A university group is preparing for a lunar surface mission and needs a four-wheeled lunar rover prototype for driving trials on Earth. Students and field staff will drive it remotely over sand, gravel and loose rock. They need to see the ground ahead in stereo, try out added instruments, and recharge from the sun between runs. The planned landing site lies at high latitude, so trials use a low sun, 10 to 30 degrees above the horizon.

The rover works outdoors in dust and the occasional shower. People walk beside it. Anyone near it must be able to stop all motion with one push, and it must then stay where it is, even on a slope, while its computer keeps running.

Three rovers a year are wanted. This is a middle-priced research machine: cost matters, but less than being able to repair and change it. Processes and suppliers are open.

| Need | Target or limit |
|---|---|
| Size in any working position | at most 1100 wide, 1000 long, 1000 mm high |
| Mass without added instrument | at most 40 kg |
| Added instrument | 2 kg |
| Speed on firm level ground | at least 0.15 m/s |
| Slope to drive up, and to hold on without power | 30 degrees |
| Uneven ground | all four wheels bear with any one 150 mm above the other three |
| Clearance under the body | at least 150 mm |
| Cameras | at least 650 mm above ground, 150 mm apart |
| Camera aim | 150 degrees to each side, 50 down, 25 up |
| Supply | 25.2 V nominal, 122 W average, 3 h |
| Solar charging | at least 30 W in the low sun |
| Weather | dust and light rain |

# The design

I design for 35 kg, the rover at about 33 kg plus the 2 kg instrument: 343 N. On broken ground two diagonal wheels can carry nearly all of it, so one wheel must take 172 N. On a 30 degree slope the wheels together need 343 × 0.5 × 0.16 = 27 N m at a 160 mm radius. If only two of them grip, that is 14 N m each.

**Keeping four wheels down**

A rigid frame lifts a wheel as soon as one stands 150 mm high. Six wheels on rockers would follow the ground better, but a wheel with its drive comes to about 3.6 kg by estimate, and two more sets would take 33 kg past the limit of 40. Side rockers with a differential halve the body's roll, at the price of two pivots and a linkage. I choose one passive pivot: the front beam rocks about a fore-and-aft pin and the rear beam is fixed. At 800 mm track, a 150 mm step needs asin(150/800) = 11 degrees, and I allow 16 each way. The cost is that the body, and so the cameras, take the rear axle's full roll.

Steered wheels would need more actuators and joints, so I steer by skidding. The wheelbase is 578 mm, shorter than the track, which helps. With 86 N on each wheel and a friction of 0.8, turning on the spot asks 0.8 × 86 × 289/400 × 0.16 = 8 N m per wheel.

The beams are 25 × 25 × 2 mm tube in 6061-T6. The worst case for a front arm is a wheel stalled against a rock: 42 N m at 160 mm gives 262 N along the ground, with 172 N upward. At the end of the pivot plates, 272 mm inboard of the wheel's middle, the two bending moments add to 118 N m. Over a section modulus of 1308 mm³ that is 90 MPa. The 262 N also twist the tube, 237 mm above the ground, which adds 29 MPa of shear. Together that is about 103 MPa, under 40 per cent of yield.

With both front wheels stalled, 525 N at the ground acts 237 mm below the pivot. With the wheel load ahead of the bearings this makes about 140 N m. Two 6005 bearings 56 mm apart see 2.5 kN each, and the solid 25 mm shaft about 87 MPa. Two plates and a solid centre block join the arms to the shaft. The plates also have an arc of small holes. Two TPU pads stop the swing. On three wheels each takes about 172 × 400/38/2 = 0.9 kN, or 2 MPa over its 22 × 20 mm.

**A drive inside each drum**

The wheel is 320 mm over its 24 grousers, and its drum is 160 mm wide. Each drum is two halves of 1.5 mm 5052 sheet, spun to one profile, so eight halves per rover share one former. Pressing would need dies that three rovers can't repay. Grousers are laser-cut and bent, with tabs riveted to the tread. A 4 mm spoked plate in 7075-T6 joins the outer side to the hub. The inner side stays open so that beam and drive can enter.

At 11 rpm the wheel runs at 0.18 m/s. A frameless motor of 0.25 N m, 0.6 peak, through a 100:1 strain wave gear at 70 per cent gives 17 N m, 42 peak, against the 14 needed. The gear is rated for 24 and 54. The motor delivers 0.25 × 115 rad/s = 29 W of its 35. A multi-stage planetary train would be longer, and it would add backlash that an encoder on the motor can't see.

The gear must not carry the wheel. A crossed roller bearing does: half the rover's weight 60 mm off the bearing, plus a side force of 137 N at the tread, makes 32 N m. The bearing bears 8.36 kN × 21 mm = 176 N m. A spring-applied brake of 0.32 N m on the rotor holds 32 N m at the wheel when power goes.

The drive hangs from an upright between two gussets. Bolts clamp these, but clearance holes would let a reversing drive work loose, so four spring pins per wheel carry the torque. I estimate 3.1 kN at stall in one shear plane of a pin, which bears 13. A solid plug keeps the tube square there. At the rear, deck and tail plate pass the wheel torque to the rails through 6.4 mm rivets, at an estimated 1 kN of 2.2 at stall.

**Mast, panel and head**

A panel lying flat collects sin 20 = 0.34 of a sun 20 degrees high. Leaned 20 degrees from upright it faces that sun squarely. A single pole could carry the head, but a 780 × 322 mm panel would need its own stand. Two splayed truss legs do both jobs: 3 mm laser-cut plates in pairs, with a milled shelf across their tops and the panel on their backs. The instrument bolts under the shelf's left overhang, out of the head's sweep. A printed arm hangs at the other end.

The cameras sit 200 mm apart. Pan is a small 100:1 gearmotor of 1 N m. The 1.9 kg above it, 20 mm off balance on a 30 degree slope, asks 0.2. After a stop only the gearmotor's friction and detent hold that, which isn't shown; if they measure less, pan needs a brake. Tilt uses a 50:1 worm. Its lead angle of 3.8 degrees lies below the friction angle of greased steel on bronze at rest, about 6, so the head stays put unpowered. It gives 1.5 N m, while a 1.3 kg head 30 mm off balance asks 0.4.

**Power, heat and stopping**

The pack holds 25.2 × 15.6 = 393 Wh. Computer, radio, network, cameras, released brakes and contactor take about 45 W before converter losses, which leaves some 77 W of the 122 for moving.

The battery box and the electronics box are printed in PA12, with ribs, bosses and socket seats in one piece and no mould. PA12 is a poor conductor, so the computer and motor controllers sit on an aluminium plate, and four aluminium posts lead 30 W through the floor into the deck. I estimate a 15 K rise, to be tested.

Either of two stop buttons opens a contactor that cuts all six drives; the brakes fall and the computer stays up. Releasing the button restarts nothing. A single button on the rear box would lie 282 mm inside the left rear wheel's outer face, behind that wheel, and out of quick reach from the right. So the outrigger under each mast foot runs on to 470 mm between the wheels and carries a boxed button 440 mm out, its top 337 mm up. Both lie in series with the contactor's coil, so a torn lead stops the rover too. A 100 N push bends the outrigger with 35 N m at its rail, or 27 MPa, and puts an estimated 0.45 kN on each of its three deck rivets, which bear 0.85. Each wheel drive has one lead that unplugs. The battery connector is a different size, so it can't be swapped with a drive's.

**Building and servicing it**

Pivot housing, rails, deck and rear beam are joined first, then come the pivot's shaft and arms, the beam ends and the drives. The boxes and stop buttons follow, then legs, shelf, panel and head; the wheels go on last. A wheel comes off with eight screws, which opens the way to its drive. The battery lifts out after two latches, two strap screws and two plugs.

**Against the brief**

- Size: met. Width is 972 mm, about 1010 with the beam fully rocked; length 898; height 890 with the head tilted fully up.
- Mass: met, about 33 kg by calculation; to be weighed.
- Instrument, 2 kg: met as a load: 20 N, 63 mm outside the leg's screws, put under 1 MPa into the 14 mm shelf. The shelf has no power outlet for it; it needs a fused 12 V one, and a data lead to the computer's spare port.
- Speed: met, 0.18 m/s.
- Slope: torque and brakes met, 17 and 32 N m against 14. Grip on loose ground is to be tested. With its mass centre midway between the axles, the rover tips backward only if that lies above 289/tan 30 = 500 mm; to be checked on scales.
- Uneven ground: met, 800 × sin 16 = 220 mm.
- Clearance: met, 187 mm under the pivot plates.
- Cameras: met, 200 mm apart, lenses 732 mm up at the lowest tilt.
- Aim: met, 170 degrees each way, 60 down, 30 up.
- Supply: met only by a new, warm pack, 393/122 = 3.2 h. Three hours take 366 Wh, 93 per cent of its rating. To last until it has faded to 80 per cent, the pack must hold 366/0.8 = 458 Wh. Driving hard uphill shortens it.
- Solar: missed. The panel's 36 W is its rating in full sunlight of 1000 W/m². A sun 20 degrees high brings about 650 through the thicker air, so I expect about 23 W, and a full charge takes some 17 h. At 10 degrees the electronics box also shades the edge of the lowest cells. The rover must park with its back to the sun. A sun 10 degrees high brings only about 420 W/m² onto the panel, so it must be rated 30/0.42 = 71 W. That takes twice the area, folded out when parked, clear of that shade, of the head and of the stop buttons, with its size, weight and wind load on the mast still to be worked out.
- Stop: met by the circuit, to be proved with the wheels off the ground and, for pan's hold, on a 30 degree slope. Met for reach: each side has its own button, midway between the wheels, 17 mm above their tops and 46 mm inside their outer faces, so nobody reaches over a wheel. With the front wheel at its highest, about 120 mm of air is left beside the button.
- Dust and rain: missed at the head, the rest to be tested. Gaskets, glands and shaft seals close the boxes and wheel drives, but the head's cameras and video coders have only the visor over them, and the tilt motor, below the visor's notch, and its worm gear, in the yoke, lie open. So does the pan gearmotor's tail, under the shelf. All of these need sealed covers, with a window before each lens; the heat inside and the head's new balance have to be worked out.
- Cost: not costed. Before release the bought parts must be quoted and the made ones priced for three rovers.

Two weak spots stay open. Pan has no encoder, so camera direction is known only to the play of gearbox and coupling, two or three degrees. The group must say whether that will do; if not, the spindle needs an encoder. The drums' open inner sides let gravel in, and their rims will hold some of it. A stone can wedge against the beam or wear the drive's lead, so each drum needs a fixed guard across its mouth.

The model that follows still has an open head, open drums, the 393 Wh pack and the 36 W panel. I won't release it for building until the head's covers and the drums' guards are drawn, a larger pack is fitted in and the parts are priced. The larger panel holds up only the panel and mast.

design.py (build123d, millimetres) builds the pieces and their assembly, and ends with product, the parts list, where each made piece names the folder of its shop programs. Its other words: bodies: what moves as one, the first standing still; joins: how the copies of a body hold; joints: a tree, each at 0 in the pose drawn; stops: copies that meet at the end of a range; couples: gears, screws, belts and cables; rolls: how it runs on the floor; cables: drawn only; order: each copy with the way it comes from, and how far; show: about six seconds of the product at work; along: threaded on before the wire is fixed; carries: the load of its use; yearly: how many are made in a year; spec: the ratings, loads, sizes and flows of such a product; drives: what moves each axis; tools: tool points with their payload; unit: two parts of one bought reducer or screw. Part 1 of 5:

FILE: design.py
"""Four-wheeled lunar rover prototype: skid steering by four hub drives, a rocking front beam, a truss mast with a
pan-tilt stereo head, and a solar panel. It drives toward -y; +x is its left side."""
import math
import random
from collections import defaultdict
from functools import cache

from build123d import *


# ---------------------------------------------------------------- axes
TRACK, WHEELBASE, AXLE_Z = 800, 578, 160
BEAM_Y, BEAM_Z = 16, 237.5  # each beam lies behind and above its axle
NECK_Y, TILT_Z = 70, 805
ROCK_RANGE = 16
TILT, TILT_DOWN, TILT_UP, PAN_RANGE = 18, 60, 30, 170
WHEEL_TURN = {"front right": 78, "front left": 5, "rear right": 10, "rear left": 5}

PITCH = {2: 0.4, 2.5: 0.45, 3: 0.5, 4: 0.7, 5: 0.8, 6: 1, 8: 1.25}
CLEAR = {2: 2.4, 2.5: 2.9, 3: 3.4, 4: 4.5, 5: 5.5}
LEAD_IN, SMALL_SEAT, PIN_PRESS = 0.5, 0.005, 0.02  # k5 on shafts to 10; a dowel's hole is reamed under size
PINCH, FLANGE_PINCH = 0.2, 0.05  # a clamped bearing ring, or its thin flange, stands so far proud of its seat; rings are sold up to 0.12 under their width

# ---------------------------------------------------------------- wheel (z outward from its mid-plane)
DRUM_R, DRUM_HALF, DRUM_T, DRUM_CORNER, DRUM_MOUTH_R = 149, 80, 1.5, 4, 124
BEAD_ANGLE, BEAD_R, BEAD_FLANK = 60, 1.5, 1.5
GROUSERS, GROUSER_H, GROUSER_T = 24, 11, 1.5
GROUSER_END, GROUSER_NOTCH, GROUSER_NIB = (9, 6), (8, 4.6), 11.5
TABS = ((47, 75, 1), (13, 42, -1))  # from, to along the axle, and the side to which it is bent
TAB_RIVETS, TAB_REACH, TAB_EDGE, TAB_CORNER = (7.5, 21), 8.5, 5, 2.5
TAB_ANGLE = math.degrees(TAB_REACH / DRUM_R)
TREAD_HOLE, RIM_HOLE, RIM_RIVETS, RIM_RIVET_R = 2.5, 3.3, 16, 130
FACE_R, FACE_T, SPOKES, SPOKE_ROOT, SPOKE_TIP = 136, 4, 8, 23, 9
WINDOW_IN, WINDOW_OUT, WINDOW_CORNER = 30, 120, 7
HUB_D, HUB_PILOT, HUB_BACK, HUB_FRONT, HUB_SCREW_R, HUB_PAIR = 88, 58, 74, 86, 37, 10
HUB_BOLT_R, HUB_BOLTS, HUB_HOLE_R, HUB_HOLES, HUB_CBORE = 22, 8, 11, 6, 4.5

# ---------------------------------------------------------------- hub drive (same z)
CASE, CASE_CORNER, CASE_SCREW, CASE_SPLIT, CASE_END = 72, 8, 29, 24, -10
NOSE_D, NOSE_FROM, CAP_FROM, CAP_TO, CAP_SCREW_R = 70, 56, 63.5, 70.5, 31.5
WHEEL_BEARING, WHEEL_BEARING_Z, ROLLER_CIRCLE, ROLLER = (30, 55, 10), 55, 42.1, 3.8
NOSE_TO, WHEEL_BEARING_TO = CAP_FROM - PINCH, WHEEL_BEARING_Z + WHEEL_BEARING[2]
SEAL, FLANGE_D, FLANGE_FROM, FLANGE_TO = (35, 47, 4), 54, 71, 77
GEAR_OD, GEAR_W, GEAR_PCD, GEAR_SCREWS, GEAR_PD, GEAR_L, GEAR_Z = 60, 6.5, 54, 12, 43.18, 21.4, 27  # strain wave cup set, size 17
GEAR_BOSS, GEAR_BOSS_T, GEAR_BORE, GEAR_BOSS_PCD, GEAR_HUB, GEAR_HUB_H, GEAR_SHAFT, GEAR_RATIO = 27.2, 3, 11, 19, 18.8, 4.6, 8, 100
SHAFT_END, CUP_ROOM, CLAMP_T, CLAMP_D, GEAR_BOLT = GEAR_Z + GEAR_L, 46, 2, 28.5, 5
RING_NUT, RING_NUT_NOTCH = (40, 5.5), (4, 3)
STATOR_D, STATOR_BORE, STACK, STACK_Z, WINDING, ROTOR_D, ROTOR_BORE = 50, 35, 8, 12, 4, 33.8, 26  # frameless motor 50 x 8
FLANGED_BEARING, BEARING_FLANGE = (8, 16, 5), (18, 1.1)  # F688: the rotor's fixed bearing, and the head's two
ROTOR_NOSE_BEARING, ROTOR_NOSE_Z, ROTOR_NOSE_FLOAT, MOTOR_FLOOR = (4, 9, 4), SHAFT_END + 1, 0.6, -4  # 684
ENCODER_SCREW_R, ENCODER_RING, WIRE_SLOT, WIRE_SLOT_Y = 13, (11, 18, 3), (14, 5), 20.5
WINDING_D, HALL_Z = STATOR_D - 3.2, STACK_Z - STACK - WINDING - 1.2
BRAKE, BRAKE_HUB, BRAKE_FLAT, BRAKE_SCREW_R, BRAKE_GRIP, BRAKE_Z = (39, 14), (6, 10.5, 8), 0.5, 16, 11, CASE_END - FLANGE_PINCH
COVER_W, COVER_ENDS, COVER_H, COVER_T, COVER_WELL, COVER_SCREW = 48, (-25, 35), 17, 1.5, (32, 31), ((21.5, -19), (20.5, 30))
BAY, BAY_Y, BAY_H, BAY_WALL = (60, 27), 9.5, 29, 3  # the connector's room in the cover
BAY_FLOOR = CASE_END - BAY_H + COVER_T
PORT_D, PORT_Z, PORT_GLAND_H = 12, CASE_END - 20, 19  # M12 x 1.5
LEAD_D, LEAD_WAYS, LEAD_PLUG_X = 7, 16, -9
FIT_PITCH, FIT_RIM, FIT_H, FIT_LATCH_H, FIT_PLUG_L, FIT_HEAD_L, FIT_NOSE_L = 3, 3.85, 8.3, 11, 17, 8, 6  # Molex Micro-Fit 3.0, two rows: 43020 plug, 43025 receptacle
O_RING, O_GROOVE = (63, 1.5), (2, 1.15)
UPRIGHT_T, UPRIGHT_HALF, UPRIGHT_BOLTS, UPRIGHT_PINS = 12, 40, (51, 72), (61.5, 82.5)

# ---------------------------------------------------------------- beams, pivot and chassis
TUBE, TUBE_WALL, BOLT_PITCH, BOLT_HOLE = 25, 2, 25, 5.3
PLUG, PLUG_L = 20.7, 3 * BOLT_PITCH
ARM_FROM, BEAM_END = 54.5, TRACK / 2 + NOSE_FROM - 0.5  # each tube runs on to its upright
END_BOLT, END_PLUG_L = 340, 128
LAST_BOLT, END_PINS, SPRING_PIN = 433, (403, 446), (6, 35, 1.2)  # ISO 8752: across, long, wall
GUSSET_T, GUSSET_FROM, GUSSET_KNEE, GUSSET_DROP = 3, 326, 427, 35
UPRIGHT_X = TRACK / 2 + NOSE_FROM + UPRIGHT_T / 2
GUSSET_TO = UPRIGHT_X + 8
PLATE_T, PLATE_UPPER_R, PLATE_LOWER_R, EAR_END, EAR_BLEND = 5, 63, 50, 128, 12
ARC_R, ARC_HOLE, ARC_HOLES, ARC_STEP = 57, 3, 15, 10
PIVOT_BEARING, PIVOT_SPAN, PIVOT_PILOT, PIVOT_PILOT_L = (25, 47, 12), 56, 24, 8  # 6005
PIVOT_FLANGE, PIVOT_FLANGE_T, PIVOT_SCREW_R, PIVOT_NUT = 50, 6, 19, (38, 10.5)
PIVOT_Y = BEAM_Y + TUBE / 2 + PLATE_T
BLOCK_Y, BLOCK_L, BLOCK_H, BLOCK_HALF, BLOCK_SCREW = 48, 74, 60, 38, 22
NOSE_PLATE_D, NOSE_PLATE_T, STOP_R, STOP_COLLAR, STOP_NECK, STOP_PAD = 100, 6, 38, (18, 7.5), (14, 6.5), (12, 22, 20)
CENTRE_T, CENTRE_WAIST, CENTRE_HORN, CENTRE_GRIP = (TUBE + PLUG) / 2, 24.5, (43, 10), 14
CLINCH_NUT = (6.4, 8.7, 2)  # M5, captive in the rear plate: shank, body, height
RAIL_ANGLE, RAIL_BOLT = 7, 16.5  # the two rails spread toward the rear
REAR_BEAM_Y = WHEELBASE + BEAM_Y
RAIL_L = (REAR_BEAM_Y - TUBE / 2 - BLOCK_Y) / math.cos(math.radians(RAIL_ANGLE))
OUTRIGGER_Y, OUTRIGGER_END = 231, 470  # they run on between the wheels to the stop buttons
DECK_Z, DECK_T, BELLY_T, FRAME_HOLE = BEAM_Z + TUBE / 2, 3, 3, 4.1
DECK_TOP = DECK_Z + DECK_T
AXLE_RIVET, AXLE_HOLE, AXLE_PITCH = 6.4, 6.5, 20  # these carry the rear wheels' torque: of their 2200 N in shear, 0.4 kN as rated and 1 kN at a stall
DECK_EDGE = ((212, 178), (280, 270), (280, 335), (262, REAR_BEAM_Y + TUBE / 2))
DECK_SOCKET, ARM_CLIPS, DECK_CLIPS, CLIP_RISE = (132, 198), (195, 275), (195, 245), 5

# ---------------------------------------------------------------- mast; each leg stands upright in its own plane (s, z)
LEG_SPLAY, LEG_OFFSET, TRUSS_T, CHORD, BRACE, TRUSS_CORNER = 37, 22.5, 3, 17, 8, 3
SHELF_Z, SHELF_T, BLOCK_WALL = 681, 14, 3
NODE_Z = (DECK_TOP + TUBE / 2, 401, 537, SHELF_Z - TUBE / 2)  # foot, lower bar, upper bar, top
FRONT_S, REAR_S = (286, 112), (386, 140)  # the two chords, at the foot and at the top
HEAD_BLOCK, HEAD_BLOCK_SCREWS, FOOT_BLOCK, FOOT_BLOCK_SCREWS = (102, 152), (120, 132), (272, 398), (306, 366)
SHELF_EDGE = ((-110, 40), (115, 40), (138, 27), (168, 27), (168, 62), (155, 98), (115, 108), (-110, 108))
SHELF_POCKETS, SHELF_POCKET, PAYLOAD_SCREWS = (-52, 52), (36, 48, 9), ((153, 42), (153, 62))
LOCK_Y, LOCK_W, LOCK_CHEEK, LOCK_PIN, LOCK_PLATE = 54, 28, 5, (-128, 690), (3, 46, 20)
LOCK_EDGE = ((-119, 697, 5), (-121, 673, 4), (-134, 656), (-190, 606), (-213, 577), (-221, 584), (-196, 617), (-159, 671), (-137, 699, 6))
LOCK_EAR = ((-150, 680), (-154, 693, 4), (-176, 674, 6), (-196, 624), (-196, 617))
LOCK_CREASE, LOCK_SLANT, LOCK_TAPER, LOCK_SEAM, LOCK_HOLES = (-147, 663), 230, (69, 2), 22, (84, 100)  # the arm narrows from its crease; lengths run from there
LOCK_HOOD, LOCK_WEB = ((-148, 678), (-154, 692, 3), (-172, 676, 3), (-166, 662)), 2

# ---------------------------------------------------------------- solar panel (x across, y up its slope, z toward the foil)
PANEL_W, PANEL_H, PANEL_CORNER, PANEL_LEAN, PANEL_AT = 780, 322, 30, 20, (0, 216, 510)
BACKING_T, LAMINATE_T, TRIM_T, TRIM_LIP, FOIL_T, FOIL_CRINKLE, TAPE_W, TAPE_T = 2, 2, 2, 6, 1, 3.5, 19, 0.5
CELLS, CELL, CELL_PITCH, CELL_CLIP, CELL_T = (10, 4), 69, 75.5, 11, 0.3
TIE_Z, LOOM = (464, 577), (22, 18)
BRACKET_T, BRACKET_W, BRACKET_HEEL, BRACKET_TAIL, BRACKET_STUD, STUD_PITCH = 3, 26, 9, 8, 14, 12  # behind the legs
SPACER_D, SPIGOT_HOLE, SPIGOT_PLAY, SPIGOT_L = 10, 7, 0.2, 2.5  # a spacer that stays in its leg when the panel's bolt is drawn
STUD, FLANGE_NUT = (4, 12), (7, 10.8, 5.7)

# ---------------------------------------------------------------- neck and yoke (z from the floor)
SHELF_TOP = SHELF_Z + SHELF_T
NECK_FLANGE, NECK_SUNK, NECK_FLANGE_T, NECK_PCD, NECK_POST = 54, 2, 6, 45, 28
NECK_BODY, NECK_BODY_Z, NECK_RING_Z, NECK_TOP = 44, 716, 739, 745
NECK_GROOVE, NECK_BLEND, NECK_FLUTE, NECK_FLUTE_R, NECK_PLATE = (729, 731), 2, 6, 23.5, (62, 60, 2)
RETAINER_SCREW_R, FELT_T, FELT_SQUEEZE = 19, 2, 0.05
RETAINER_GAP, TANG_PLAY = 0.2, 0.08  # the retainer seats on the narrowest pair of bearings, and the slot takes the thickest tang
PAN_MOTOR, PAN_MOTOR_Z, PAN_PILOT, PAN_SCREW_R, PAN_WEB, PAN_TANG = (22, 48), 721, 14, 9.5, 3, (6, 4)
PAN_BEARING, PAN_BEARING_Z = (20, 32, 7), 730  # 6804
SPINDLE_FROM, SPINDLE_SEAT, SPINDLE_PILOT, SPINDLE_SCREW_R = 727, 22.5, 7, 7
DISC_D, DISC_Z, DISC_T, DISC_SLOT_R, RISER_D = 116, 749, 3, 44, 36
PAN_PIN, PAN_PIN_Z, PAN_PIN_R, PAN_HOME_R, HOME_GAP = (4, 20, 4.8), 741.5, 26.5, 34, 0.6  # the pin: across, long, sunk
YOKE_Z, YOKE_HALF, YOKE_WALL, YOKE_FRONT, YOKE_BACK = 757, 27, 5, -52, 32
YOKE_EDGE = ((YOKE_FRONT, -15), (-17, 12), (17, 12), (YOKE_BACK, -5))  # about the tilt axis
TILT_SEAT, TILT_COLLAR, TILT_HOME = FLANGED_BEARING[1] - 0.01, 10.4, (15, -31)  # N7
MODULE, WORM_TEETH, WORM_D, WHEEL_FACE, WORM_PLAY = 0.8, 50, 12, 8, 0.1
WORM_DROP, WORM_LEAD = (MODULE * WORM_TEETH + WORM_D) / 2, math.pi * MODULE
WORM_HELIX = math.degrees(math.atan(MODULE / WORM_D))
WORM_THREAD, WORM_HUB, WORM_BEARING, WORM_BEARING_Y = 9, (14, 26), (4, 13, 5), -42  # 624
TILT_MOTOR, TILT_MOTOR_L, TILT_MOTOR_PITCH, TILT_MOTOR_PILOT, TILT_MOTOR_SHAFT = 28, 51, 23, 22, (5, 20)  # NEMA 11
PILLOW, PILLOW_FOOT, PILLOW_SCREW, HOME_L = (24, 9.5, 10), (41, 4), 16.5, 20
PILLOW_CAP_T, PILLOW_CAP_SCREW = 2, 9.25

# ---------------------------------------------------------------- head (about the tilt axis, level)
HEAD_HALF, HEAD_FRONT, HEAD_BOTTOM, HEAD_TOP, HEAD_BACK = 128, -16, -22, 42, 45
FRAME_T, FRAME_RAIL, SIDE_T, RIB_X, RIB_T, FLOOR_T, STRUT = 6, 8, 6, 34, 6, 4, (104, 109)
RIB_SCREWS, FLOOR_SCREWS = (-7.5, -17), (6.5, 28.5)
VISOR_T, VISOR_SLOPE, VISOR_Z, VISOR_HALF, VISOR_BACK = 1.5, 25, 45, 133, 90
VISOR_FRONT, VISOR_NOTCH = ((25, -2), (80, -42), (VISOR_HALF, -45)), (22, 62)
WING_ANGLE, WING_L, WING_TIP = 45, 41, (0, 88)
SIDE_VISOR_SCREWS, RIB_VISOR_SCREWS = (14, 72), (25, 55)
CAMERA_X, CAMERA, CAMERA_FRONT, LENS_D, LENS_L, LENS_GLASS = 100, (38, 58, 34), -14, 39, 45, 24
CODER_X, CODER_Y, CODER = 72, 25, (62, 40, 36)

# ---------------------------------------------------------------- boxes
FRONT_BOX_Y, FRONT_BOX_Z = 150, BEAM_Z + BLOCK_H / 2
FRONT_BOX_LOW, FRONT_BOX_HIGH, FRONT_BOX_H, FRONT_BOX_CORNER, BOX_WALL = (192, 138), (206, 152), 106, 14, 3
FRONT_LID, FRONT_LID_H = (228, 172), 35
GASKET_T, GASKET_FREE, GASKET_W, LID_STOP = 2, 3, 5, 9  # foam, squeezed by a third
FRONT_BOX_SCREWS, FRONT_BOX_BOLTS = (32, 100), (35, 190)
LATCH_W, LATCH_SCREW_X, LATCH_Z, CATCH_Z = 25, 8, 308, 357
BATTERY, BATTERY_PAD, PAD_FREE, TIE_X, STRAP_T, MAIN_FUSE, MAIN_FUSE_X = (135, 112, 72), 6.5, 10, 78, 4, (20, 60, 14), 20
PACK_PLUG, PACK_NOSE, PACK_POLES, PACK_HOLDER, PACK_PLUG_X = (15.6, 16, 8.2), 8, 7.2, (20, 34, 2), -42  # XT60: across, long, high
PACK_LEADS, PROBE_WAYS, PROBE_AT = (40, (28, 36)), 4, (-17, 48)  # where the pack's two leads leave it, and its thermistor's connector
REAR_BOX_Y, REAR_BOX, REAR_BOX_CORNER, REAR_FOOT, REAR_LID_H = 445, (350, 200, 110), 10, 2, 25
REAR_BOX_BOLT, REAR_POST, HEAT_POST = (148, 68), 9, 24
LID_SLOT = 5.7  # long, toward the lid's middle: printed lid and box may differ by 1 across their corners
HEAT_PLATE, HEAT_PLATE_Z, UPPER_PLATE, UPPER_RISE = (320, 168, 4), 262, (210, 72, 3), 40
POWER_BOARD, COMPUTER, BOARD_T, BOARD_HOLE, BOARD_RISE = (120, 72), (100, 72), 1.6, 4, 10
SOCKET_D, SOCKET_FLANGE, GLAND_D = 16, 30, 16  # M16 x 1 sockets, M16 x 1.5 glands
POWER_D, SIGNAL_D, COUPLER_TAIL = 20, 12, 14  # the battery's plug is M20 and the small ones M12, so that only a drive's lead fits a drive's socket
SOCKET_TAIL, STRAIGHT_PLUG, ANGLED_PLUG, GLAND_H, SWITCH_DEPTH = 15, 42, (20, 60), 23, 22
REAR_SOCKETS, CHARGE_SOCKET, NETWORK_SOCKET = ((-14, 282), (-58, 282)), (-14, 323), (-58, 323)  # x, z on the back wall
REAR_BUTTONS, REAR_TOGGLE, REAR_USB, REAR_VENT = ((94, 315), (94, 283)), (124, 295), (25, 298), (-112, 298)
STOP_GLANDS, MAIN_SWITCH_AT = ((478, 305), (508, 305)), (420, 305)  # y, z on the left wall
BUTTON_AT, BUTTON_BOX, BUTTON_LUG, BUTTON_GLAND = (440, 290), (60, 55), (84, 16, 3, 36), 20  # a stop button on each side, midway between the wheels
BUTTON_PLATE, BUTTON_SCREWS, STOP_LEAD_X, STOP_LEAD_Y = (60, 3), 40, (205, 225), 332
GLAND_X, GLAND_Y, FRONT_SOCKET_X, GLAND_Z = (-85, 75, 115), (-62, -28), (-5, -45), 310  # on the front and the right wall
TERMINALS = {"battery": (34, 28), "contactor": (51, 10), "stop": (53, -16), "computer": (-53, 4), "radio": (-53, -9), "cameras": (-53, -21), "head": (12, 29),
             **{f"drive {k + 1}": (-44 + 14 * k, 29) for k in range(4)}}  # keyed sockets on the power board, one kind for each rail


# ================================================================ helpers
def sin(a):
    return math.sin(math.radians(a))


def cos(a):
    return math.cos(math.radians(a))


def tan(a):
    return math.tan(math.radians(a))


def polar(r, a):
    return r * cos(a), r * sin(a)


def tilted(y, z, angle):
    return y * cos(angle) - z * sin(angle), y * sin(angle) + z * cos(angle)


def around(r, count, start=0):
    return [polar(r, start + 360 * k / count) for k in range(count)]


def corners(x, y):
    return [(x, y), (-x, y), (-x, -y), (x, -y)]


def both(points):
    """The points and their mirror images, in order round an outline."""
    return [*points, *[(-p[0], *p[1:]) for p in reversed(points)]]


X, Y, Z = Vector(1, 0, 0), Vector(0, 1, 0), Vector(0, 0, 1)
LOW = (Align.CENTER, Align.CENTER, Align.MIN)
HIGH = (Align.CENTER, Align.CENTER, Align.MAX)


def at(point, out=Z, x=None):
    """A place whose z points along out."""
    return Plane(origin=point, z_dir=out, x_dir=x).location


def on(z, points, out=Z):
    return [at((*p, z), out) for p in points]


def outline(points, plane=Plane.XY):
    """A sketch through (x, y) or (x, y, corner radius)."""
    with BuildSketch() as sketch:
        Polygon(*[p[:2] for p in points], align=None)
        for p in points:
            if len(p) > 2:
                fillet(sketch.vertices().sort_by_distance((*p[:2], 0))[0], p[2])
    return plane * sketch.sketch


def rounded(size, radius, z=0, grow=0):
    with BuildSketch(Plane.XY.offset(z)) as sketch:
        RectangleRounded(size[0] + 2 * grow, size[1] + 2 * grow, radius + grow)
    return sketch.sketch


def section(steps):
    """Half section for a revolve, through (diameter, z) or (diameter, z, chamfer)."""
    with BuildSketch() as sketch:
        Polygon(*[(p[0] / 2, p[1]) for p in steps], align=None)
        for p in steps:
            if len(p) > 2:
                chamfer(sketch.vertices().sort_by_distance((p[0] / 2, p[1], 0))[0], p[2])
    return Plane.XZ * sketch.sketch


def drill(d, depth, places, point=False):
    """Holes that go in against each place's z."""
    with Locations(*places):
        Cylinder(d / 2, depth, align=HIGH, mode=Mode.SUBTRACT)
        if point:
            with Locations((0, 0, -depth)):
                Cone(0, d / 2, d / 2 / tan(59), align=HIGH, mode=Mode.SUBTRACT)


def tap(d, depth, places):
    """Blind threads, drilled three pitches deeper."""
    drill(d, depth, places)
    drill(round(d - PITCH[d], 2), depth + 3 * PITCH[d], places, point=True)


def post(d, low, high, points=((0, 0),), mode=Mode.ADD):
    with Locations(*[(*p, low) for p in points]):
        Cylinder(d / 2, high - low, align=LOW, mode=mode)


def block(x, y, z, mode=Mode.ADD):
    with Locations((x[0], y[0], z[0])):
        Box(x[1] - x[0], y[1] - y[0], z[1] - z[0], align=Align.MIN, mode=mode)


def span(size, middle=0):
    return middle - size / 2, middle + size / 2


def turned(steps):
    with BuildPart() as piece:
        revolve(section(steps), Axis.Z)
    return piece.part


def sleeve(bore, outside, length, edge=0.3):
    return turned([(bore, 0, edge), (outside, 0, edge), (outside, length, edge), (bore, length, edge)])


def bent(start, heading, moves, t):
    """Section of bent sheet whose right face runs from start: moves are lengths, or (angle, inside radius), left turns positive."""
    p = Vector(start)
    normal = lambda a: Vector(*polar(1, a + 90))
    with BuildSketch() as sketch:
        with BuildLine():
            Line(p, p + normal(heading) * t)
            for move in moves:
                if isinstance(move, tuple):
                    angle, radius = move
                    reach = radius + t if angle > 0 else -radius
                    centre = p + normal(heading) * reach
                    for r in (reach, reach - t):
                        ThreePointArc(*[centre - normal(heading + angle * f) * r for f in (0, 0.5, 1)])
                    heading += angle
                    p = centre - normal(heading) * reach
                else:
                    q = p + Vector(*polar(move, heading))
                    for off in (0, t):
                        Line(p + normal(heading) * off, q + normal(heading) * off)
                    p = q
            Line(p, p + normal(heading) * t)
        make_face()
    return sketch.sketch


# ================================================================ wheel
BEAD_W = (2 * BEAD_R + DRUM_T) * sin(BEAD_ANGLE) + BEAD_FLANK * cos(BEAD_ANGLE) + (BEAD_R + DRUM_T) * sin(BEAD_ANGLE)
DRUM_MOVES = [DRUM_R - DRUM_T - DRUM_CORNER - DRUM_MOUTH_R, (90, DRUM_CORNER), DRUM_HALF - BEAD_W - DRUM_CORNER - DRUM_T,
              (-BEAD_ANGLE, BEAD_R), BEAD_FLANK, (2 * BEAD_ANGLE, BEAD_R)]
TREAD_RIVETS = [(start + along, side) for start, _, side in TABS for along in TAB_RIVETS]
GROUSER_ANGLES = [360 * k / GROUSERS for k in range(GROUSERS)]


def radial(r, angle, z):
    return at((*polar(r, angle), z), (*polar(1, angle), 0), Z)


@cache
def make_inner_drum():
    """Half a drum: edge ring, tread, and one of the two beads that make the central rib."""
    with BuildPart() as drum:
        revolve(Plane.XZ * bent((DRUM_MOUTH_R, 0), 0, DRUM_MOVES, DRUM_T), Axis.Z)
        drill(TREAD_HOLE, 2 * DRUM_T, [radial(DRUM_R + 0.5, a - side * TAB_ANGLE, DRUM_HALF - z) for a in GROUSER_ANGLES for z, side in TREAD_RIVETS])
    return drum.part


def make_outer_drum():
    with BuildPart() as drum:
        add(make_inner_drum())
        drill(RIM_HOLE, DRUM_T, on(0, around(RIM_RIVET_R, RIM_RIVETS), -Z))
    return drum.part


TAB_BEND = 90 - TAB_ANGLE  # each tab lies tangent to the drum under its rivets
TAB_ROOT = (DRUM_R + 2 * GROUSER_T - 1.5 * GROUSER_T * sin(TAB_ANGLE)) / cos(TAB_ANGLE) - DRUM_R
TAB_L = (DRUM_R + TAB_ROOT) * sin(TAB_ANGLE) - 1.5 * GROUSER_T * cos(TAB_ANGLE) + TAB_EDGE


def blade_edge():
    relief, (w, h) = TAB_ROOT + GROUSER_T / 2, GROUSER_NOTCH
    (a, b, _), (c, d, _) = TABS
    return both([(w - 2, h), (w, h - 2), (w, 0.2), (GROUSER_NIB, 0.2), (GROUSER_NIB, relief), (c, relief), (c, TAB_ROOT), (d, TAB_ROOT), (d, relief),
                 (a, relief), (a, TAB_ROOT), (b, TAB_ROOT), (b, GROUSER_H - GROUSER_END[1]), (b - GROUSER_END[0], GROUSER_H, 8)])


def make_grouser():
    """x along the axle, y out from the drum."""
    with BuildPart() as tab_pair:
        for start, end, side in TABS:
            plane = Plane((start if side < 0 else end, 0, 0), x_dir=Z * side, z_dir=X * -side)
            extrude(plane * bent((-GROUSER_T / 2, TAB_ROOT), -90, [(TAB_BEND, GROUSER_T), TAB_L], GROUSER_T), end - start, dir=plane.z_dir)
            ends = tab_pair.edges().filter_by(lambda e: abs(e.length - GROUSER_T) < 1e-4).group_by(Axis.Z)
            fillet(ends[-1 if side > 0 else 0], TAB_CORNER)
        for x, side in TREAD_RIVETS:
            out = Vector(0, cos(TAB_ANGLE), side * sin(TAB_ANGLE))
            drill(TREAD_HOLE, 2 * GROUSER_T, [at(Vector(x, -DRUM_R, 0) + out * (DRUM_R + GROUSER_T), out)])
    with BuildPart() as grouser:
        extrude(outline(blade_edge()), GROUSER_T / 2, both=True)
        add(tab_pair.part)
        add(tab_pair.part, rotation=(0, 180, 0))
    return grouser.part


HUB_SCREWS = [polar(HUB_SCREW_R, 90 * k + side * HUB_PAIR) for k in range(4) for side in (-1, 1)]


def make_spoked_face():
    half = 180 / SPOKES
    with BuildSketch() as window:
        with BuildLine():
            sides = [[tilted(r, s * w / 2, -s * half) for r, w in ((WINDOW_IN, SPOKE_ROOT), (WINDOW_OUT, SPOKE_TIP))] for s in (1, -1)]
            Polyline(sides[0][1], sides[0][0], sides[1][0], sides[1][1])
            RadiusArc(sides[0][1], sides[1][1], -WINDOW_OUT)
        make_face()
        offset(amount=-WINDOW_CORNER, kind=Kind.INTERSECTION)
        offset(amount=WINDOW_CORNER)
    with BuildSketch() as windows:
        with PolarLocations(0, SPOKES, half):
            add(window.sketch)
    with BuildPart() as face:
        post(2 * FACE_R, 0, FACE_T)
        extrude(windows.sketch, FACE_T, mode=Mode.SUBTRACT)
        drill(HUB_PILOT + 0.3, FACE_T, on(FACE_T, [(0, 0)]))
        drill(CLEAR[4], FACE_T, on(FACE_T, HUB_SCREWS))
        drill(RIM_HOLE, FACE_T, on(FACE_T, around(RIM_RIVET_R, RIM_RIVETS)))
    return face.part


def make_hub():
    with BuildPart() as hub:
        revolve(section([(0, FLANGE_TO), (FLANGE_D, FLANGE_TO), (FLANGE_D, HUB_BACK, LEAD_IN), (HUB_D, HUB_BACK, LEAD_IN), (HUB_D, DRUM_HALF, LEAD_IN),
                         (HUB_PILOT, DRUM_HALF), (HUB_PILOT, HUB_FRONT, LEAD_IN), (0, HUB_FRONT)]), Axis.Z)
        bolts = on(HUB_FRONT, around(HUB_BOLT_R, HUB_BOLTS))
        drill(CLEAR[4], HUB_FRONT - FLANGE_TO, bolts + on(HUB_FRONT, around(HUB_HOLE_R, HUB_HOLES)))
        drill(7.5, HUB_CBORE, bolts)
        drill(4, DRUM_HALF - HUB_BACK, on(DRUM_HALF, HUB_SCREWS))
    return hub.part


# ================================================================ hub drive
CASE_SCREWS, CAP_SCREWS, COVER_SCREWS = corners(CASE_SCREW, CASE_SCREW), around(CAP_SCREW_R, 8, 22.5), both(COVER_SCREW)
BRAKE_SCREWS = around(BRAKE_SCREW_R, 3, 30)
ROTOR_FROM, ROTOR_TO, WAVE_FROM = STACK_Z - STACK - 2, STACK_Z + 2, GEAR_Z - GEAR_W - GEAR_HUB_H
GEAR_ROOM_Z, TAIL_END = GEAR_Z - GEAR_W - 4, BRAKE_Z - BRAKE_HUB[2] + 0.3
PORTS, PORT_L = [at((s * CASE / 2, BAY_Y, PORT_Z), X * s, Y) for s in (1, -1)], (CASE - BAY[0]) / 2


def drive_housing_section(outside):
    bore = WHEEL_BEARING[1]
    return section([(CUP_ROOM, GEAR_Z), (GEAR_OD, GEAR_Z), (GEAR_OD, CASE_SPLIT, LEAD_IN), (outside, CASE_SPLIT), (outside, NOSE_FROM), (NOSE_D - 0.05, NOSE_FROM),
                    (NOSE_D - 0.05, NOSE_TO, LEAD_IN), (bore, NOSE_TO, LEAD_IN), (bore, WHEEL_BEARING_Z), (CUP_ROOM, WHEEL_BEARING_Z)])


def make_drive_housing():
    with BuildPart() as housing:
        revolve(drive_housing_section(100), Axis.Z)
        extrude(rounded((CASE, CASE), CASE_CORNER), NOSE_TO, mode=Mode.INTERSECT)
        tap(3, 7, on(GEAR_Z, around(GEAR_PCD / 2, GEAR_SCREWS), -Z) + on(NOSE_TO, CAP_SCREWS))
        tap(4, 11.5, on(CASE_SPLIT, CASE_SCREWS, -Z))
        tap(5, 11.5, on(NOSE_FROM, CASE_SCREWS))
    return housing.part


def make_bearing_cap():
    """Clamps the roller bearing's split outer ring, centres on it, and holds the seal. It stands clear of the housing, bedded on flange sealant; its screws take 1 N m."""
    bore, outside, seal = WHEEL_BEARING[1], NOSE_D - 0.5, CAP_TO - SEAL[2]
    with BuildPart() as cap:
        revolve(section([(bore, CAP_FROM, 0.3), (outside, CAP_FROM, LEAD_IN), (outside, CAP_TO, LEAD_IN), (SEAL[1], CAP_TO, LEAD_IN), (SEAL[1], seal), (SEAL[1] - 2.5, seal),
                         (SEAL[1] - 2.5, WHEEL_BEARING_TO), (bore, WHEEL_BEARING_TO)]), Axis.Z)
        drill(CLEAR[3], CAP_TO - CAP_FROM, on(CAP_TO, CAP_SCREWS))
    return cap.part


def make_motor_housing():
    """Centres on the circular spline and holds the stator. The brake, on its back, clamps the flange of the rotor's fixed bearing."""
    pilot, stator, bore, flange = GEAR_OD + 0.02, STATOR_D + 0.05, FLANGED_BEARING[1], BRAKE_Z + BEARING_FLANGE[1]
    with BuildPart() as housing:
        extrude(rounded((CASE, CASE), CASE_CORNER, CASE_END), CASE_SPLIT - CASE_END)
        revolve(section([(0, CASE_SPLIT), (pilot + 2 * LEAD_IN, CASE_SPLIT), (pilot, CASE_SPLIT - LEAD_IN), (pilot, GEAR_ROOM_Z), (stator + 2 * LEAD_IN, GEAR_ROOM_Z), (stator, GEAR_ROOM_Z - LEAD_IN),
                         (stator, STACK_Z - STACK), (48, STACK_Z - STACK), (48, MOTOR_FLOOR), (bore, MOTOR_FLOOR), (bore, flange), (BEARING_FLANGE[0] + 0.4, flange), (BEARING_FLANGE[0] + 0.4, CASE_END),
                         (0, CASE_END)]), Axis.Z, mode=Mode.SUBTRACT)
        revolve(section([(d, z) for d, z in ((O_RING[0], CASE_SPLIT), (O_RING[0] + 2 * O_GROOVE[0], CASE_SPLIT), (O_RING[0] + 2 * O_GROOVE[0], CASE_SPLIT - O_GROOVE[1]),
                                             (O_RING[0], CASE_SPLIT - O_GROOVE[1]))]), Axis.Z, mode=Mode.SUBTRACT)
        with BuildSketch(Plane.XY.offset(CASE_END)), Locations((0, WIRE_SLOT_Y)):
            SlotOverall(*WIRE_SLOT)
        extrude(amount=MOTOR_FLOOR - CASE_END, mode=Mode.SUBTRACT)
        drill(CLEAR[4], CASE_SPLIT - CASE_END, on(CASE_END, CASE_SCREWS, -Z))
        drill(7.5, 4, on(CASE_END, CASE_SCREWS, -Z))
        drill(2, MOTOR_FLOOR - CASE_END, on(MOTOR_FLOOR, around(ENCODER_SCREW_R, 2)))
        drill(2.5, MOTOR_FLOOR - CASE_END, on(MOTOR_FLOOR, BRAKE_SCREWS))
        tap(3, 9, on(CASE_END, COVER_SCREWS, -Z))
    return housing.part


def make_brake_cover():
    """Bedded on flange sealant over the brake. Its deep bay holds the lead's connector, with 22 mm for the cores to fan out from the gland and 13 behind it;
    the slack of the motor's wires lies in the well. On the rover its y points forward, and the upper of its two ports takes the gland."""
    (rear, front), (w, top), outside = COVER_ENDS, COVER_WELL, BAY[1] + 2 * BAY_WALL
    edge = [(COVER_W / 2, rear, 4), *[(CASE / 2, y, 4) for y in span(outside, BAY_Y)], (COVER_W / 2, front, 4)]
    with BuildPart() as cover:
        extrude(outline(both(edge), Plane.XY.offset(CASE_END)), COVER_H, dir=-Z)
        extrude(Pos(0, BAY_Y) * rounded((CASE, outside), 4, CASE_END), -BAY_H)
        with BuildSketch(Plane.XY.offset(CASE_END)):
            Circle(BRAKE[0] / 2 + 1)
            with Locations((0, top / 2)):
                RectangleRounded(w, top, 3.5)
        extrude(amount=COVER_T - COVER_H, mode=Mode.SUBTRACT)
        extrude(Pos(0, BAY_Y) * rounded(BAY, 5.5, BAY_FLOOR), CASE_END - BAY_FLOOR, mode=Mode.SUBTRACT)
        drill(CLEAR[3], COVER_H, on(CASE_END, COVER_SCREWS))
        drill(PORT_D, PORT_L, PORTS)
    return cover.part


def make_output_shaft():
    d, seat, relief = WHEEL_BEARING[0], ROTOR_NOSE_Z + ROTOR_NOSE_BEARING[2] + ROTOR_NOSE_FLOAT, WHEEL_BEARING_Z - 1
    with BuildPart() as shaft:  # thread M30 x 1 up to its relief, then the roller bearing's seat, h6
        revolve(section([(0, seat + 1), (7, seat + 1), (7, seat), (ROTOR_NOSE_BEARING[1], seat), (ROTOR_NOSE_BEARING[1], SHAFT_END - 2.5, 0.3), (GEAR_BORE - 0.02, SHAFT_END - 2.5, 0.3),
                         (GEAR_BORE - 0.02, SHAFT_END), (d, SHAFT_END, 0.7), (d, relief), (d - 1.6, relief), (d - 1.6, relief + 2), (d, relief + 2),
                         (d, WHEEL_BEARING_TO), (SEAL[0], WHEEL_BEARING_TO, LEAD_IN), (SEAL[0], FLANGE_FROM), (FLANGE_D - 0.04, FLANGE_FROM, LEAD_IN), (FLANGE_D - 0.04, FLANGE_TO, LEAD_IN), (0, FLANGE_TO)]), Axis.Z)
        tap(GEAR_BOLT, 8.5, on(SHAFT_END, around(GEAR_BOSS_PCD / 2, 6), -Z))
        drill(4, FLANGE_TO - FLANGE_FROM, on(FLANGE_TO, around(HUB_BOLT_R, HUB_BOLTS)))
    return shaft.part


def make_output_locknut():
    with BuildPart() as nut:  # thread M30 x 1; a 40 mm hook spanner tightens it on threadlocker before the shaft goes into the housing
        add(make_ring(WHEEL_BEARING[0], *RING_NUT))
        post(RING_NUT_NOTCH[0], 0, RING_NUT_NOTCH[1], around(RING_NUT[0] / 2, 4), Mode.SUBTRACT)
    return nut.part


def make_clamp_ring():
    with BuildPart() as ring:
        add(sleeve(GEAR_BORE, CLAMP_D, CLAMP_T))
        drill(CLEAR[GEAR_BOLT], CLAMP_T, on(CLAMP_T, around(GEAR_BOSS_PCD / 2, 6)))
    return ring.part


def make_rotor_shaft():
    """The end screw clamps the brake's hub and the fixed bearing against the shoulder; the nose bearing floats."""
    hub, tail, nose, wave = BRAKE_HUB[0] - 0.02, FLANGED_BEARING[0] + SMALL_SEAT, ROTOR_NOSE_BEARING[0] + SMALL_SEAT, GEAR_SHAFT - 0.02
    seat, tip, neck = BRAKE_Z + FLANGED_BEARING[2], ROTOR_NOSE_Z + ROTOR_NOSE_BEARING[2], ENCODER_RING[0] - 0.04
    with BuildPart() as shaft:  # the groove takes an E-clip DIN 6799 6
        revolve(section([(0, TAIL_END), (hub, TAIL_END, 0.3), (hub, BRAKE_Z + 0.3), (tail, BRAKE_Z + 0.3, 0.3), (tail, seat), (neck, seat, 0.3), (neck, ROTOR_FROM), (ROTOR_BORE - 0.03, ROTOR_FROM, LEAD_IN),
                         (ROTOR_BORE - 0.03, ROTOR_TO), (29, ROTOR_TO), (29, ROTOR_TO + 1.5), (12, ROTOR_TO + 1.5), (12, WAVE_FROM), (wave, WAVE_FROM), (wave, GEAR_Z), (6, GEAR_Z), (6, GEAR_Z + 0.8),
                         (wave, GEAR_Z + 0.8), (wave, GEAR_Z + 3, LEAD_IN), (5.5, GEAR_Z + 3), (5.5, ROTOR_NOSE_Z), (nose, ROTOR_NOSE_Z), (nose, tip, 0.3), (0, tip)]), Axis.Z)
        block(span(hub), (BRAKE_HUB[0] / 2 - BRAKE_FLAT, hub), (TAIL_END, BRAKE_Z + 0.1), Mode.SUBTRACT)
        tap(3, 6, on(TAIL_END, [(0, 0)], -Z))
    return shaft.part


def make_upright():
    """Hangs between the gussets and carries the drive; turned over for the right side."""
    top, (a, b) = BEAM_Z + TUBE / 2 - AXLE_Z, span(TUBE, BEAM_Y)
    half = UPRIGHT_HALF
    with BuildPart() as upright:
        extrude(outline([(-half, -half, 10), (half, -half, 10), (half, half, 8), (b, half, 2), (b, top), (a, top), (a, half, 2), (-half, half, 10)]), UPRIGHT_T)
        drill(NOSE_D, UPRIGHT_T, on(UPRIGHT_T, [(0, 0)]))
        drill(CLEAR[5], UPRIGHT_T, on(UPRIGHT_T, CASE_SCREWS))
        for d, heights in ((BOLT_HOLE, UPRIGHT_BOLTS), (SPRING_PIN[0], UPRIGHT_PINS)):
            drill(d, TUBE, [at((b, y, UPRIGHT_T / 2), X) for y in heights])
    return upright.part


# ================================================================ beams and pivot
END_BOLTS = [END_BOLT + BOLT_PITCH * k for k in range(3)] + [LAST_BOLT]
EAR_BOLTS = [ARM_FROM + BOLT_PITCH * (k + 0.5) for k in range(3)]
GUSSET_BOLTS, GUSSET_PINS = ([(x, 0) for x in in_tube] + [(UPRIGHT_X, AXLE_Z + y - BEAM_Z) for y in in_upright]
                             for in_tube, in_upright in ((END_BOLTS, UPRIGHT_BOLTS), (END_PINS, UPRIGHT_PINS)))

def make_gusset():
    """Bolts clamp it; two spring pins in the tube and two in the upright carry the wheel's torque without play, 3.1 kN of their 13 at a stall."""
    with BuildPart() as gusset:
        extrude(outline([(GUSSET_FROM, -TUBE / 2, 2), (GUSSET_KNEE, -GUSSET_DROP, 20), (GUSSET_TO, -GUSSET_DROP, 2), (GUSSET_TO, TUBE / 2, 2), (GUSSET_FROM, TUBE / 2, 2)]), GUSSET_T)
        drill(BOLT_HOLE, GUSSET_T, on(GUSSET_T, GUSSET_BOLTS))
        drill(SPRING_PIN[0], GUSSET_T, on(GUSSET_T, GUSSET_PINS))
    return gusset.part


def tube(start, end, wall=TUBE_WALL):
    """Square tube along x."""
    block((start, end), span(TUBE), span(TUBE))
    block((start, end), span(TUBE - 2 * wall), span(TUBE - 2 * wall), Mode.SUBTRACT)


def across(xs, size=TUBE, d=BOLT_HOLE):
    drill(d, size, [at((x, size / 2, 0), Y) for x in xs])


def through_wall(d, xs, side, wall=TUBE_WALL):
    drill(d, wall, [at((x, 0, side * TUBE / 2), Z * side) for x in xs])


def make_beam_plug():
    """Fills a beam's end up to the upright, so that the bolts can't crush the tube nor the wheel's torque rack it."""
    with BuildPart() as plug:
        block((BEAM_END - END_PLUG_L, BEAM_END), span(PLUG), span(PLUG))
        chamfer(plug.edges().filter_by(Axis.Z), 1)
        across(END_BOLTS, PLUG)
        across(END_PINS, PLUG, SPRING_PIN[0])
    return plug.part


def make_rail_plug():
    """Keeps the bolts from crushing a rail."""
    with BuildPart() as plug:
        Box(PLUG_L, PLUG, PLUG)
        chamfer(plug.edges().filter_by(Axis.Z), 1)
        across([-BOLT_PITCH, 0, BOLT_PITCH], PLUG)
    return plug.part


def make_front_arm():
    with BuildPart() as arm:
        tube(ARM_FROM, BEAM_END)
        across(EAR_BOLTS + END_BOLTS)
        across(END_PINS, d=SPRING_PIN[0])
    return arm.part


REAR_RIVETS = (-240, 0, 240)
REAR_AXLE_RIVETS, REAR_TAIL_RIVETS = ([s * (first + AXLE_PITCH * k) for k in range(count) for s in (1, -1)] for first, count in ((90, 4), (80, 5)))  # above and below, staggered


def make_rear_beam():
    with BuildPart() as beam:
        tube(-BEAM_END, BEAM_END)
        across([s * x for x in END_BOLTS for s in (1, -1)])
        across([s * x for x in END_PINS for s in (1, -1)], d=SPRING_PIN[0])
        through_wall(FRAME_HOLE, REAR_RIVETS, 1)
        through_wall(AXLE_HOLE, REAR_AXLE_RIVETS, 1)
        through_wall(AXLE_HOLE, REAR_TAIL_RIVETS, -1)
    return beam.part


def pivot_plate(ear_hole):
    with BuildSketch() as sketch:
        Circle(PLATE_UPPER_R)
        Rectangle(2 * EAR_END, 2 * PLATE_UPPER_R, align=(Align.CENTER, Align.MAX), mode=Mode.SUBTRACT)
        Circle(PLATE_LOWER_R)
        RectangleRounded(2 * EAR_END, TUBE, 2)
        fillet(sketch.vertices().filter_by(lambda v: abs(v.X) < PLATE_UPPER_R and abs(abs(v.Y) - TUBE / 2) < 0.01), EAR_BLEND)
        with PolarLocations(ARC_R, ARC_HOLES, 90 - ARC_STEP * (ARC_HOLES - 1) / 2, ARC_STEP * ARC_HOLES):
            Circle(ARC_HOLE / 2, mode=Mode.SUBTRACT)
        with Locations(*[(s * x, 0) for x in EAR_BOLTS for s in (1, -1)]):
            Circle(ear_hole / 2, mode=Mode.SUBTRACT)
    return sketch.sketch


def make_front_pivot_plate():
    with BuildPart() as plate:
        extrude(pivot_plate(BOLT_HOLE), PLATE_T)
    return plate.part


PIVOT_SCREWS = around(PIVOT_SCREW_R, 6)


def make_rear_pivot_plate():
    with BuildPart() as plate:
        extrude(pivot_plate(CLINCH_NUT[0]), PLATE_T)
        with BuildSketch():  # the stop posts pass freely through these slots
            for middle in (90, 270):
                SlotArc(CenterArc((0, 0), STOP_R, middle - ROCK_RANGE - 2, 2 * ROCK_RANGE + 4), STOP_NECK[0] + 2)
        extrude(amount=PLATE_T, mode=Mode.SUBTRACT)
        drill(PIVOT_PILOT, PLATE_T, on(PLATE_T, [(0, 0)]))
        drill(CLEAR[5], PLATE_T, on(PLATE_T, PIVOT_SCREWS))
    return plate.part


def make_centre_block():
    """Lies between the pivot plates, reaches into both arms and carries their bending to the shaft; its horns meet the stop pads. z points to the rear"""
    end, stop, pad, (horn, horn_t) = ARM_FROM + PLUG_L, 90 - ROCK_RANGE, STOP_PAD[1] / 2, CENTRE_HORN
    root = (CENTRE_WAIST + pad * cos(stop)) / sin(stop)
    quarter = [(*tilted(root, -pad, stop), 7), (*tilted(horn, -pad, stop), 2), (*tilted(horn, -pad - horn_t, stop), 3), (ARM_FROM - 8, PLUG / 2, 7), (end - 2, PLUG / 2), (end, PLUG / 2 - 1)]
    with BuildPart() as centre:
        extrude(outline(both([*quarter, *[(p[0], -p[1], *p[2:]) for p in reversed(quarter)]])), CENTRE_T, dir=Z)
        for ends in ((ARM_FROM, end), (-end, -ARM_FROM)):
            block(ends, span(TUBE), (PLUG, CENTRE_T), Mode.SUBTRACT)
        drill(PIVOT_PILOT, PIVOT_PILOT_L - PLATE_T + 1, on(CENTRE_T, [(0, 0)]))
        drill(BOLT_HOLE, PLUG, on(0, both([(x, 0) for x in EAR_BOLTS]), -Z))
        drill(CLEAR[5], CENTRE_T, on(0, PIVOT_SCREWS, -Z))
        drill(9.5, CENTRE_T - CENTRE_GRIP, on(0, PIVOT_SCREWS, -Z))
    return centre.part


STOP_SEAT = STOP_COLLAR[1] + STOP_NECK[1]
STOP_L = STOP_SEAT + STOP_PAD[2]


def make_stop_post():
    (collar, step), neck, nose = STOP_COLLAR, STOP_NECK[0], STOP_PAD[0]
    return turned([(BOLT_HOLE, 0, 0.3), (collar, 0, 0.3), (collar, step), (neck, step), (neck, STOP_SEAT), (nose, STOP_SEAT), (nose, STOP_L, LEAD_IN), (BOLT_HOLE, STOP_L, 0.3)])


def make_stop_pad():
    """Bears 870 N, about 2 MPa, when the rover stands on three wheels."""
    return sleeve(STOP_PAD[0] - 0.2, *STOP_PAD[1:])


PIVOT_SEAT = BLOCK_Y + PIVOT_SPAN + PIVOT_BEARING[2]
PIVOT_FRONT, PIVOT_END = PIVOT_Y - PIVOT_PILOT_L, PIVOT_SEAT + PIVOT_NUT[1] + 2
PIVOT_GAP, PIVOT_SLEEVE = PIVOT_SPAN - PIVOT_BEARING[2], 42


def make_pivot_shaft():
    """z is the rover's y. Thread M25 x 1.5 for the locknut."""
    d, end = PIVOT_BEARING[0], PIVOT_END
    with BuildPart() as shaft:
        revolve(section([(0, PIVOT_FRONT), (PIVOT_PILOT - 0.04, PIVOT_FRONT, LEAD_IN), (PIVOT_PILOT - 0.04, PIVOT_Y), (PIVOT_FLANGE, PIVOT_Y, LEAD_IN), (PIVOT_FLANGE, PIVOT_Y + PIVOT_FLANGE_T, LEAD_IN),
                         (31, PIVOT_Y + PIVOT_FLANGE_T), (31, BLOCK_Y), (d + 0.01, BLOCK_Y), (d + 0.01, PIVOT_SEAT - 3), (d - 2.4, PIVOT_SEAT - 3), (d - 2.4, PIVOT_SEAT), (d, PIVOT_SEAT), (d, end, 1), (0, end)]), Axis.Z)
        drill(5, PIVOT_FLANGE_T, on(PIVOT_Y, PIVOT_SCREWS, -Z))
    return shaft.part


def make_pivot_inner_spacer():
    """Its collar lies in the outer spacer and keeps it within 0.4 of the axis until the shaft comes."""
    bore, end, collar, (a, b) = PIVOT_BEARING[0] + 0.2, 30, PIVOT_SLEEVE - 0.6, span(8, PIVOT_GAP / 2)
    return turned([(bore, 0, LEAD_IN), (end, 0, 0.3), (end, a), (collar, a, LEAD_IN), (collar, b, LEAD_IN), (end, b), (end, PIVOT_GAP, 0.3), (bore, PIVOT_GAP, LEAD_IN)])


def make_pivot_outer_spacer():
    return sleeve(PIVOT_SLEEVE, PIVOT_BEARING[1] - 0.2, PIVOT_GAP)


RAIL_BOLTS = [RAIL_BOLT + BOLT_PITCH * k for k in range(3)]


def rail_frame(side):
    """x along a rail's middle from the pivot housing's front corner, z up."""
    along, out = Vector(side * sin(RAIL_ANGLE), cos(RAIL_ANGLE), 0), Vector(side * cos(RAIL_ANGLE), -sin(RAIL_ANGLE), 0)
    return at(Vector(side * BLOCK_HALF, BLOCK_Y, BEAM_Z) + out * TUBE / 2, Z, along)


def make_pivot_housing():
    """About the pivot axis; y from its front face."""
    rear, seat = BLOCK_HALF + BLOCK_L * tan(RAIL_ANGLE), PIVOT_SEAT - BLOCK_Y
    with BuildPart() as housing:
        extrude(outline(both([(BLOCK_HALF, 0), (rear, BLOCK_L)])), BLOCK_H / 2, both=True)
        drill(42, BLOCK_L, [at((0, 0, 0), -Y)])
        drill(PIVOT_BEARING[1], seat, [at((0, 0, 0), -Y)])
        chamfer(housing.edges().filter_by(GeomType.CIRCLE).sort_by(Axis.Y)[0], LEAD_IN)
        tap(4, 8, [at((x, 0, z), -Y) for x, z in corners(BLOCK_SCREW, BLOCK_SCREW)])
        tap(4, 10, on(BLOCK_H / 2, [(s * FRONT_BOX_SCREWS[0], FRONT_BOX_SCREWS[1] - BLOCK_Y) for s in (1, -1)]))
        tap(5, 11.5, [at((s * (BLOCK_HALF + d * sin(RAIL_ANGLE)), d * cos(RAIL_ANGLE), 0), (s * cos(RAIL_ANGLE), -sin(RAIL_ANGLE), 0)) for d in RAIL_BOLTS for s in (1, -1)])
    return housing.part


def make_nose_plate():
    """Holds the pivot bearings' outer rings in their seat and carries the stop posts."""
    with BuildPart() as plate:
        post(NOSE_PLATE_D, 0, NOSE_PLATE_T)
        drill(42, NOSE_PLATE_T, on(NOSE_PLATE_T, [(0, 0)]))
        drill(CLEAR[4], NOSE_PLATE_T, on(NOSE_PLATE_T, corners(BLOCK_SCREW, BLOCK_SCREW)))
        drill(5, NOSE_PLATE_T, on(NOSE_PLATE_T, around(STOP_R, 2, 90)))
    return plate.part


# ================================================================ chassis
RAIL_FROM = RAIL_BOLT - BOLT_PITCH / 2
RAIL_END = RAIL_L + TUBE / 2 * tan(RAIL_ANGLE)
RAIL_CROSSING = (OUTRIGGER_Y - BLOCK_Y) / cos(RAIL_ANGLE)
RAIL_RIVETS, RAIL_BELLY_RIVETS = (300, 380, 455), (RAIL_CROSSING - 20, RAIL_CROSSING + 20)
RAIL_AXLE_RIVETS, RAIL_TAIL_RIVETS = (148, 185, 225, 516), [466 + AXLE_PITCH * k for k in range(4)]  # the deck hands its pull to the rails at its two ends
OUTRIGGER_FROM = BLOCK_HALF + (OUTRIGGER_Y - BLOCK_Y) * tan(RAIL_ANGLE) + TUBE / cos(RAIL_ANGLE)
OUTRIGGER_RIVETS, OUTRIGGER_BELLY_RIVETS = (105, 135, 165), (108, 138)


def rail(side):
    with BuildPart() as piece:
        tube(RAIL_FROM, RAIL_END + TUBE)
        split(bisect_by=Plane((RAIL_END, 0, 0), z_dir=(cos(RAIL_ANGLE), side * sin(RAIL_ANGLE), 0)), keep=Keep.BOTTOM)
        across(RAIL_BOLTS)
        through_wall(FRAME_HOLE, RAIL_RIVETS, 1)
        through_wall(FRAME_HOLE, RAIL_BELLY_RIVETS, -1)
        through_wall(AXLE_HOLE, RAIL_AXLE_RIVETS, 1)
        through_wall(AXLE_HOLE, RAIL_TAIL_RIVETS, -1)
    return piece.part


def make_left_rail():
    return rail(1)


def make_right_rail():
    return mirror(rail(1), Plane.XZ)


def make_left_outrigger():
    with BuildPart() as piece:  # carries a mast foot
        tube(OUTRIGGER_FROM - TUBE, OUTRIGGER_END)
        split(bisect_by=Plane((OUTRIGGER_FROM, 0, 0), z_dir=(cos(RAIL_ANGLE), -sin(RAIL_ANGLE), 0)))
        through_wall(FRAME_HOLE, OUTRIGGER_RIVETS, 1)
        through_wall(FRAME_HOLE, OUTRIGGER_BELLY_RIVETS, -1)
        x, y = leg_point(FOOT_BLOCK_SCREWS[0])
        drill(CLEAR[5], TUBE_WALL, on(TUBE / 2, [(x, y - OUTRIGGER_Y)]))
        drill(13, TUBE_WALL, on(-TUBE / 2, [(x, y - OUTRIGGER_Y)], -Z))
        drill(CLEAR[4], TUBE, on(TUBE / 2, [(k, 0) for k in span(BUTTON_SCREWS, BUTTON_AT[0])]))
    return piece.part


def make_right_outrigger():
    return mirror(make_left_outrigger(), Plane.YZ)


def rail_points(places):
    return [tuple((rail_frame(side) * Pos(d, 0, 0)).position)[:2] for d in places for side in (1, -1)]


def leg_point(s, side=1):
    return side * (s * sin(LEG_SPLAY) + LEG_OFFSET * cos(LEG_SPLAY)), s * cos(LEG_SPLAY) - LEG_OFFSET * sin(LEG_SPLAY)


DECK_RIVETS = rail_points(RAIL_RIVETS) + [(x, REAR_BEAM_Y) for x in REAR_RIVETS] + both([(x, OUTRIGGER_Y) for x in OUTRIGGER_RIVETS])
DECK_AXLE_RIVETS = rail_points(RAIL_AXLE_RIVETS) + [(x, REAR_BEAM_Y) for x in REAR_AXLE_RIVETS]
STRAP_RIVETS = rail_points(RAIL_BELLY_RIVETS) + both([(x, OUTRIGGER_Y) for x in OUTRIGGER_BELLY_RIVETS])
TAIL_RIVETS = rail_points(RAIL_TAIL_RIVETS) + [(x, REAR_BEAM_Y) for x in REAR_TAIL_RIVETS]
REAR_BOX_BOLTS = corners(*REAR_BOX_BOLT)


def make_deck():
    with BuildPart() as deck:
        extrude(outline(both([(*p, 10) for p in DECK_EDGE])), DECK_T)
        drill(FRAME_HOLE, DECK_T, on(DECK_T, DECK_RIVETS))
        drill(AXLE_HOLE, DECK_T, on(DECK_T, DECK_AXLE_RIVETS))
        drill(CLEAR[5], DECK_T, on(DECK_T, both([leg_point(s) for s in FOOT_BLOCK_SCREWS]) + [(x, REAR_BOX_Y + y) for x, y in REAR_BOX_BOLTS] + both([FRONT_BOX_BOLTS])))
        drill(SOCKET_D + 0.3, DECK_T, on(DECK_T, both([DECK_SOCKET])))
    return deck.part


def make_belly_strap():
    with BuildPart() as strap:  # ties the outriggers together under the rails
        extrude(outline(both([(88, OUTRIGGER_Y - 32, 5), (150, OUTRIGGER_Y - TUBE / 2, 5), (150, OUTRIGGER_Y + TUBE / 2, 5), (88, OUTRIGGER_Y + 32, 5)])), BELLY_T)
        drill(FRAME_HOLE, BELLY_T, on(BELLY_T, STRAP_RIVETS))
    return strap.part


def make_tail_plate():
    rear = REAR_BEAM_Y + TUBE / 2
    with BuildPart() as plate:  # ties the rails to the rear beam
        extrude(outline(both([(65, rear - 32, 10), (90, rear - 112, 5), (124, rear - 112, 5), (175, rear - 32, 5), (175, rear, 5)])), BELLY_T)
        drill(AXLE_HOLE, BELLY_T, on(BELLY_T, TAIL_RIVETS))
    return plate.part


def make_button_plate():
    """Lies on an outrigger's end and carries a stop button behind it; y from the outrigger's middle."""
    (w, t), reach = BUTTON_PLATE, BUTTON_AT[1] - OUTRIGGER_Y
    with BuildPart() as plate:
        extrude(outline(both([(w / 2, -TUBE / 2, 3), (w / 2, reach + BUTTON_LUG[0] / 2, 10)])), t)
        drill(CLEAR[4], t, on(t, both([(BUTTON_SCREWS / 2, 0)]) + [(0, y) for y in span(2 * BUTTON_LUG[3], reach)]))
    return plate.part
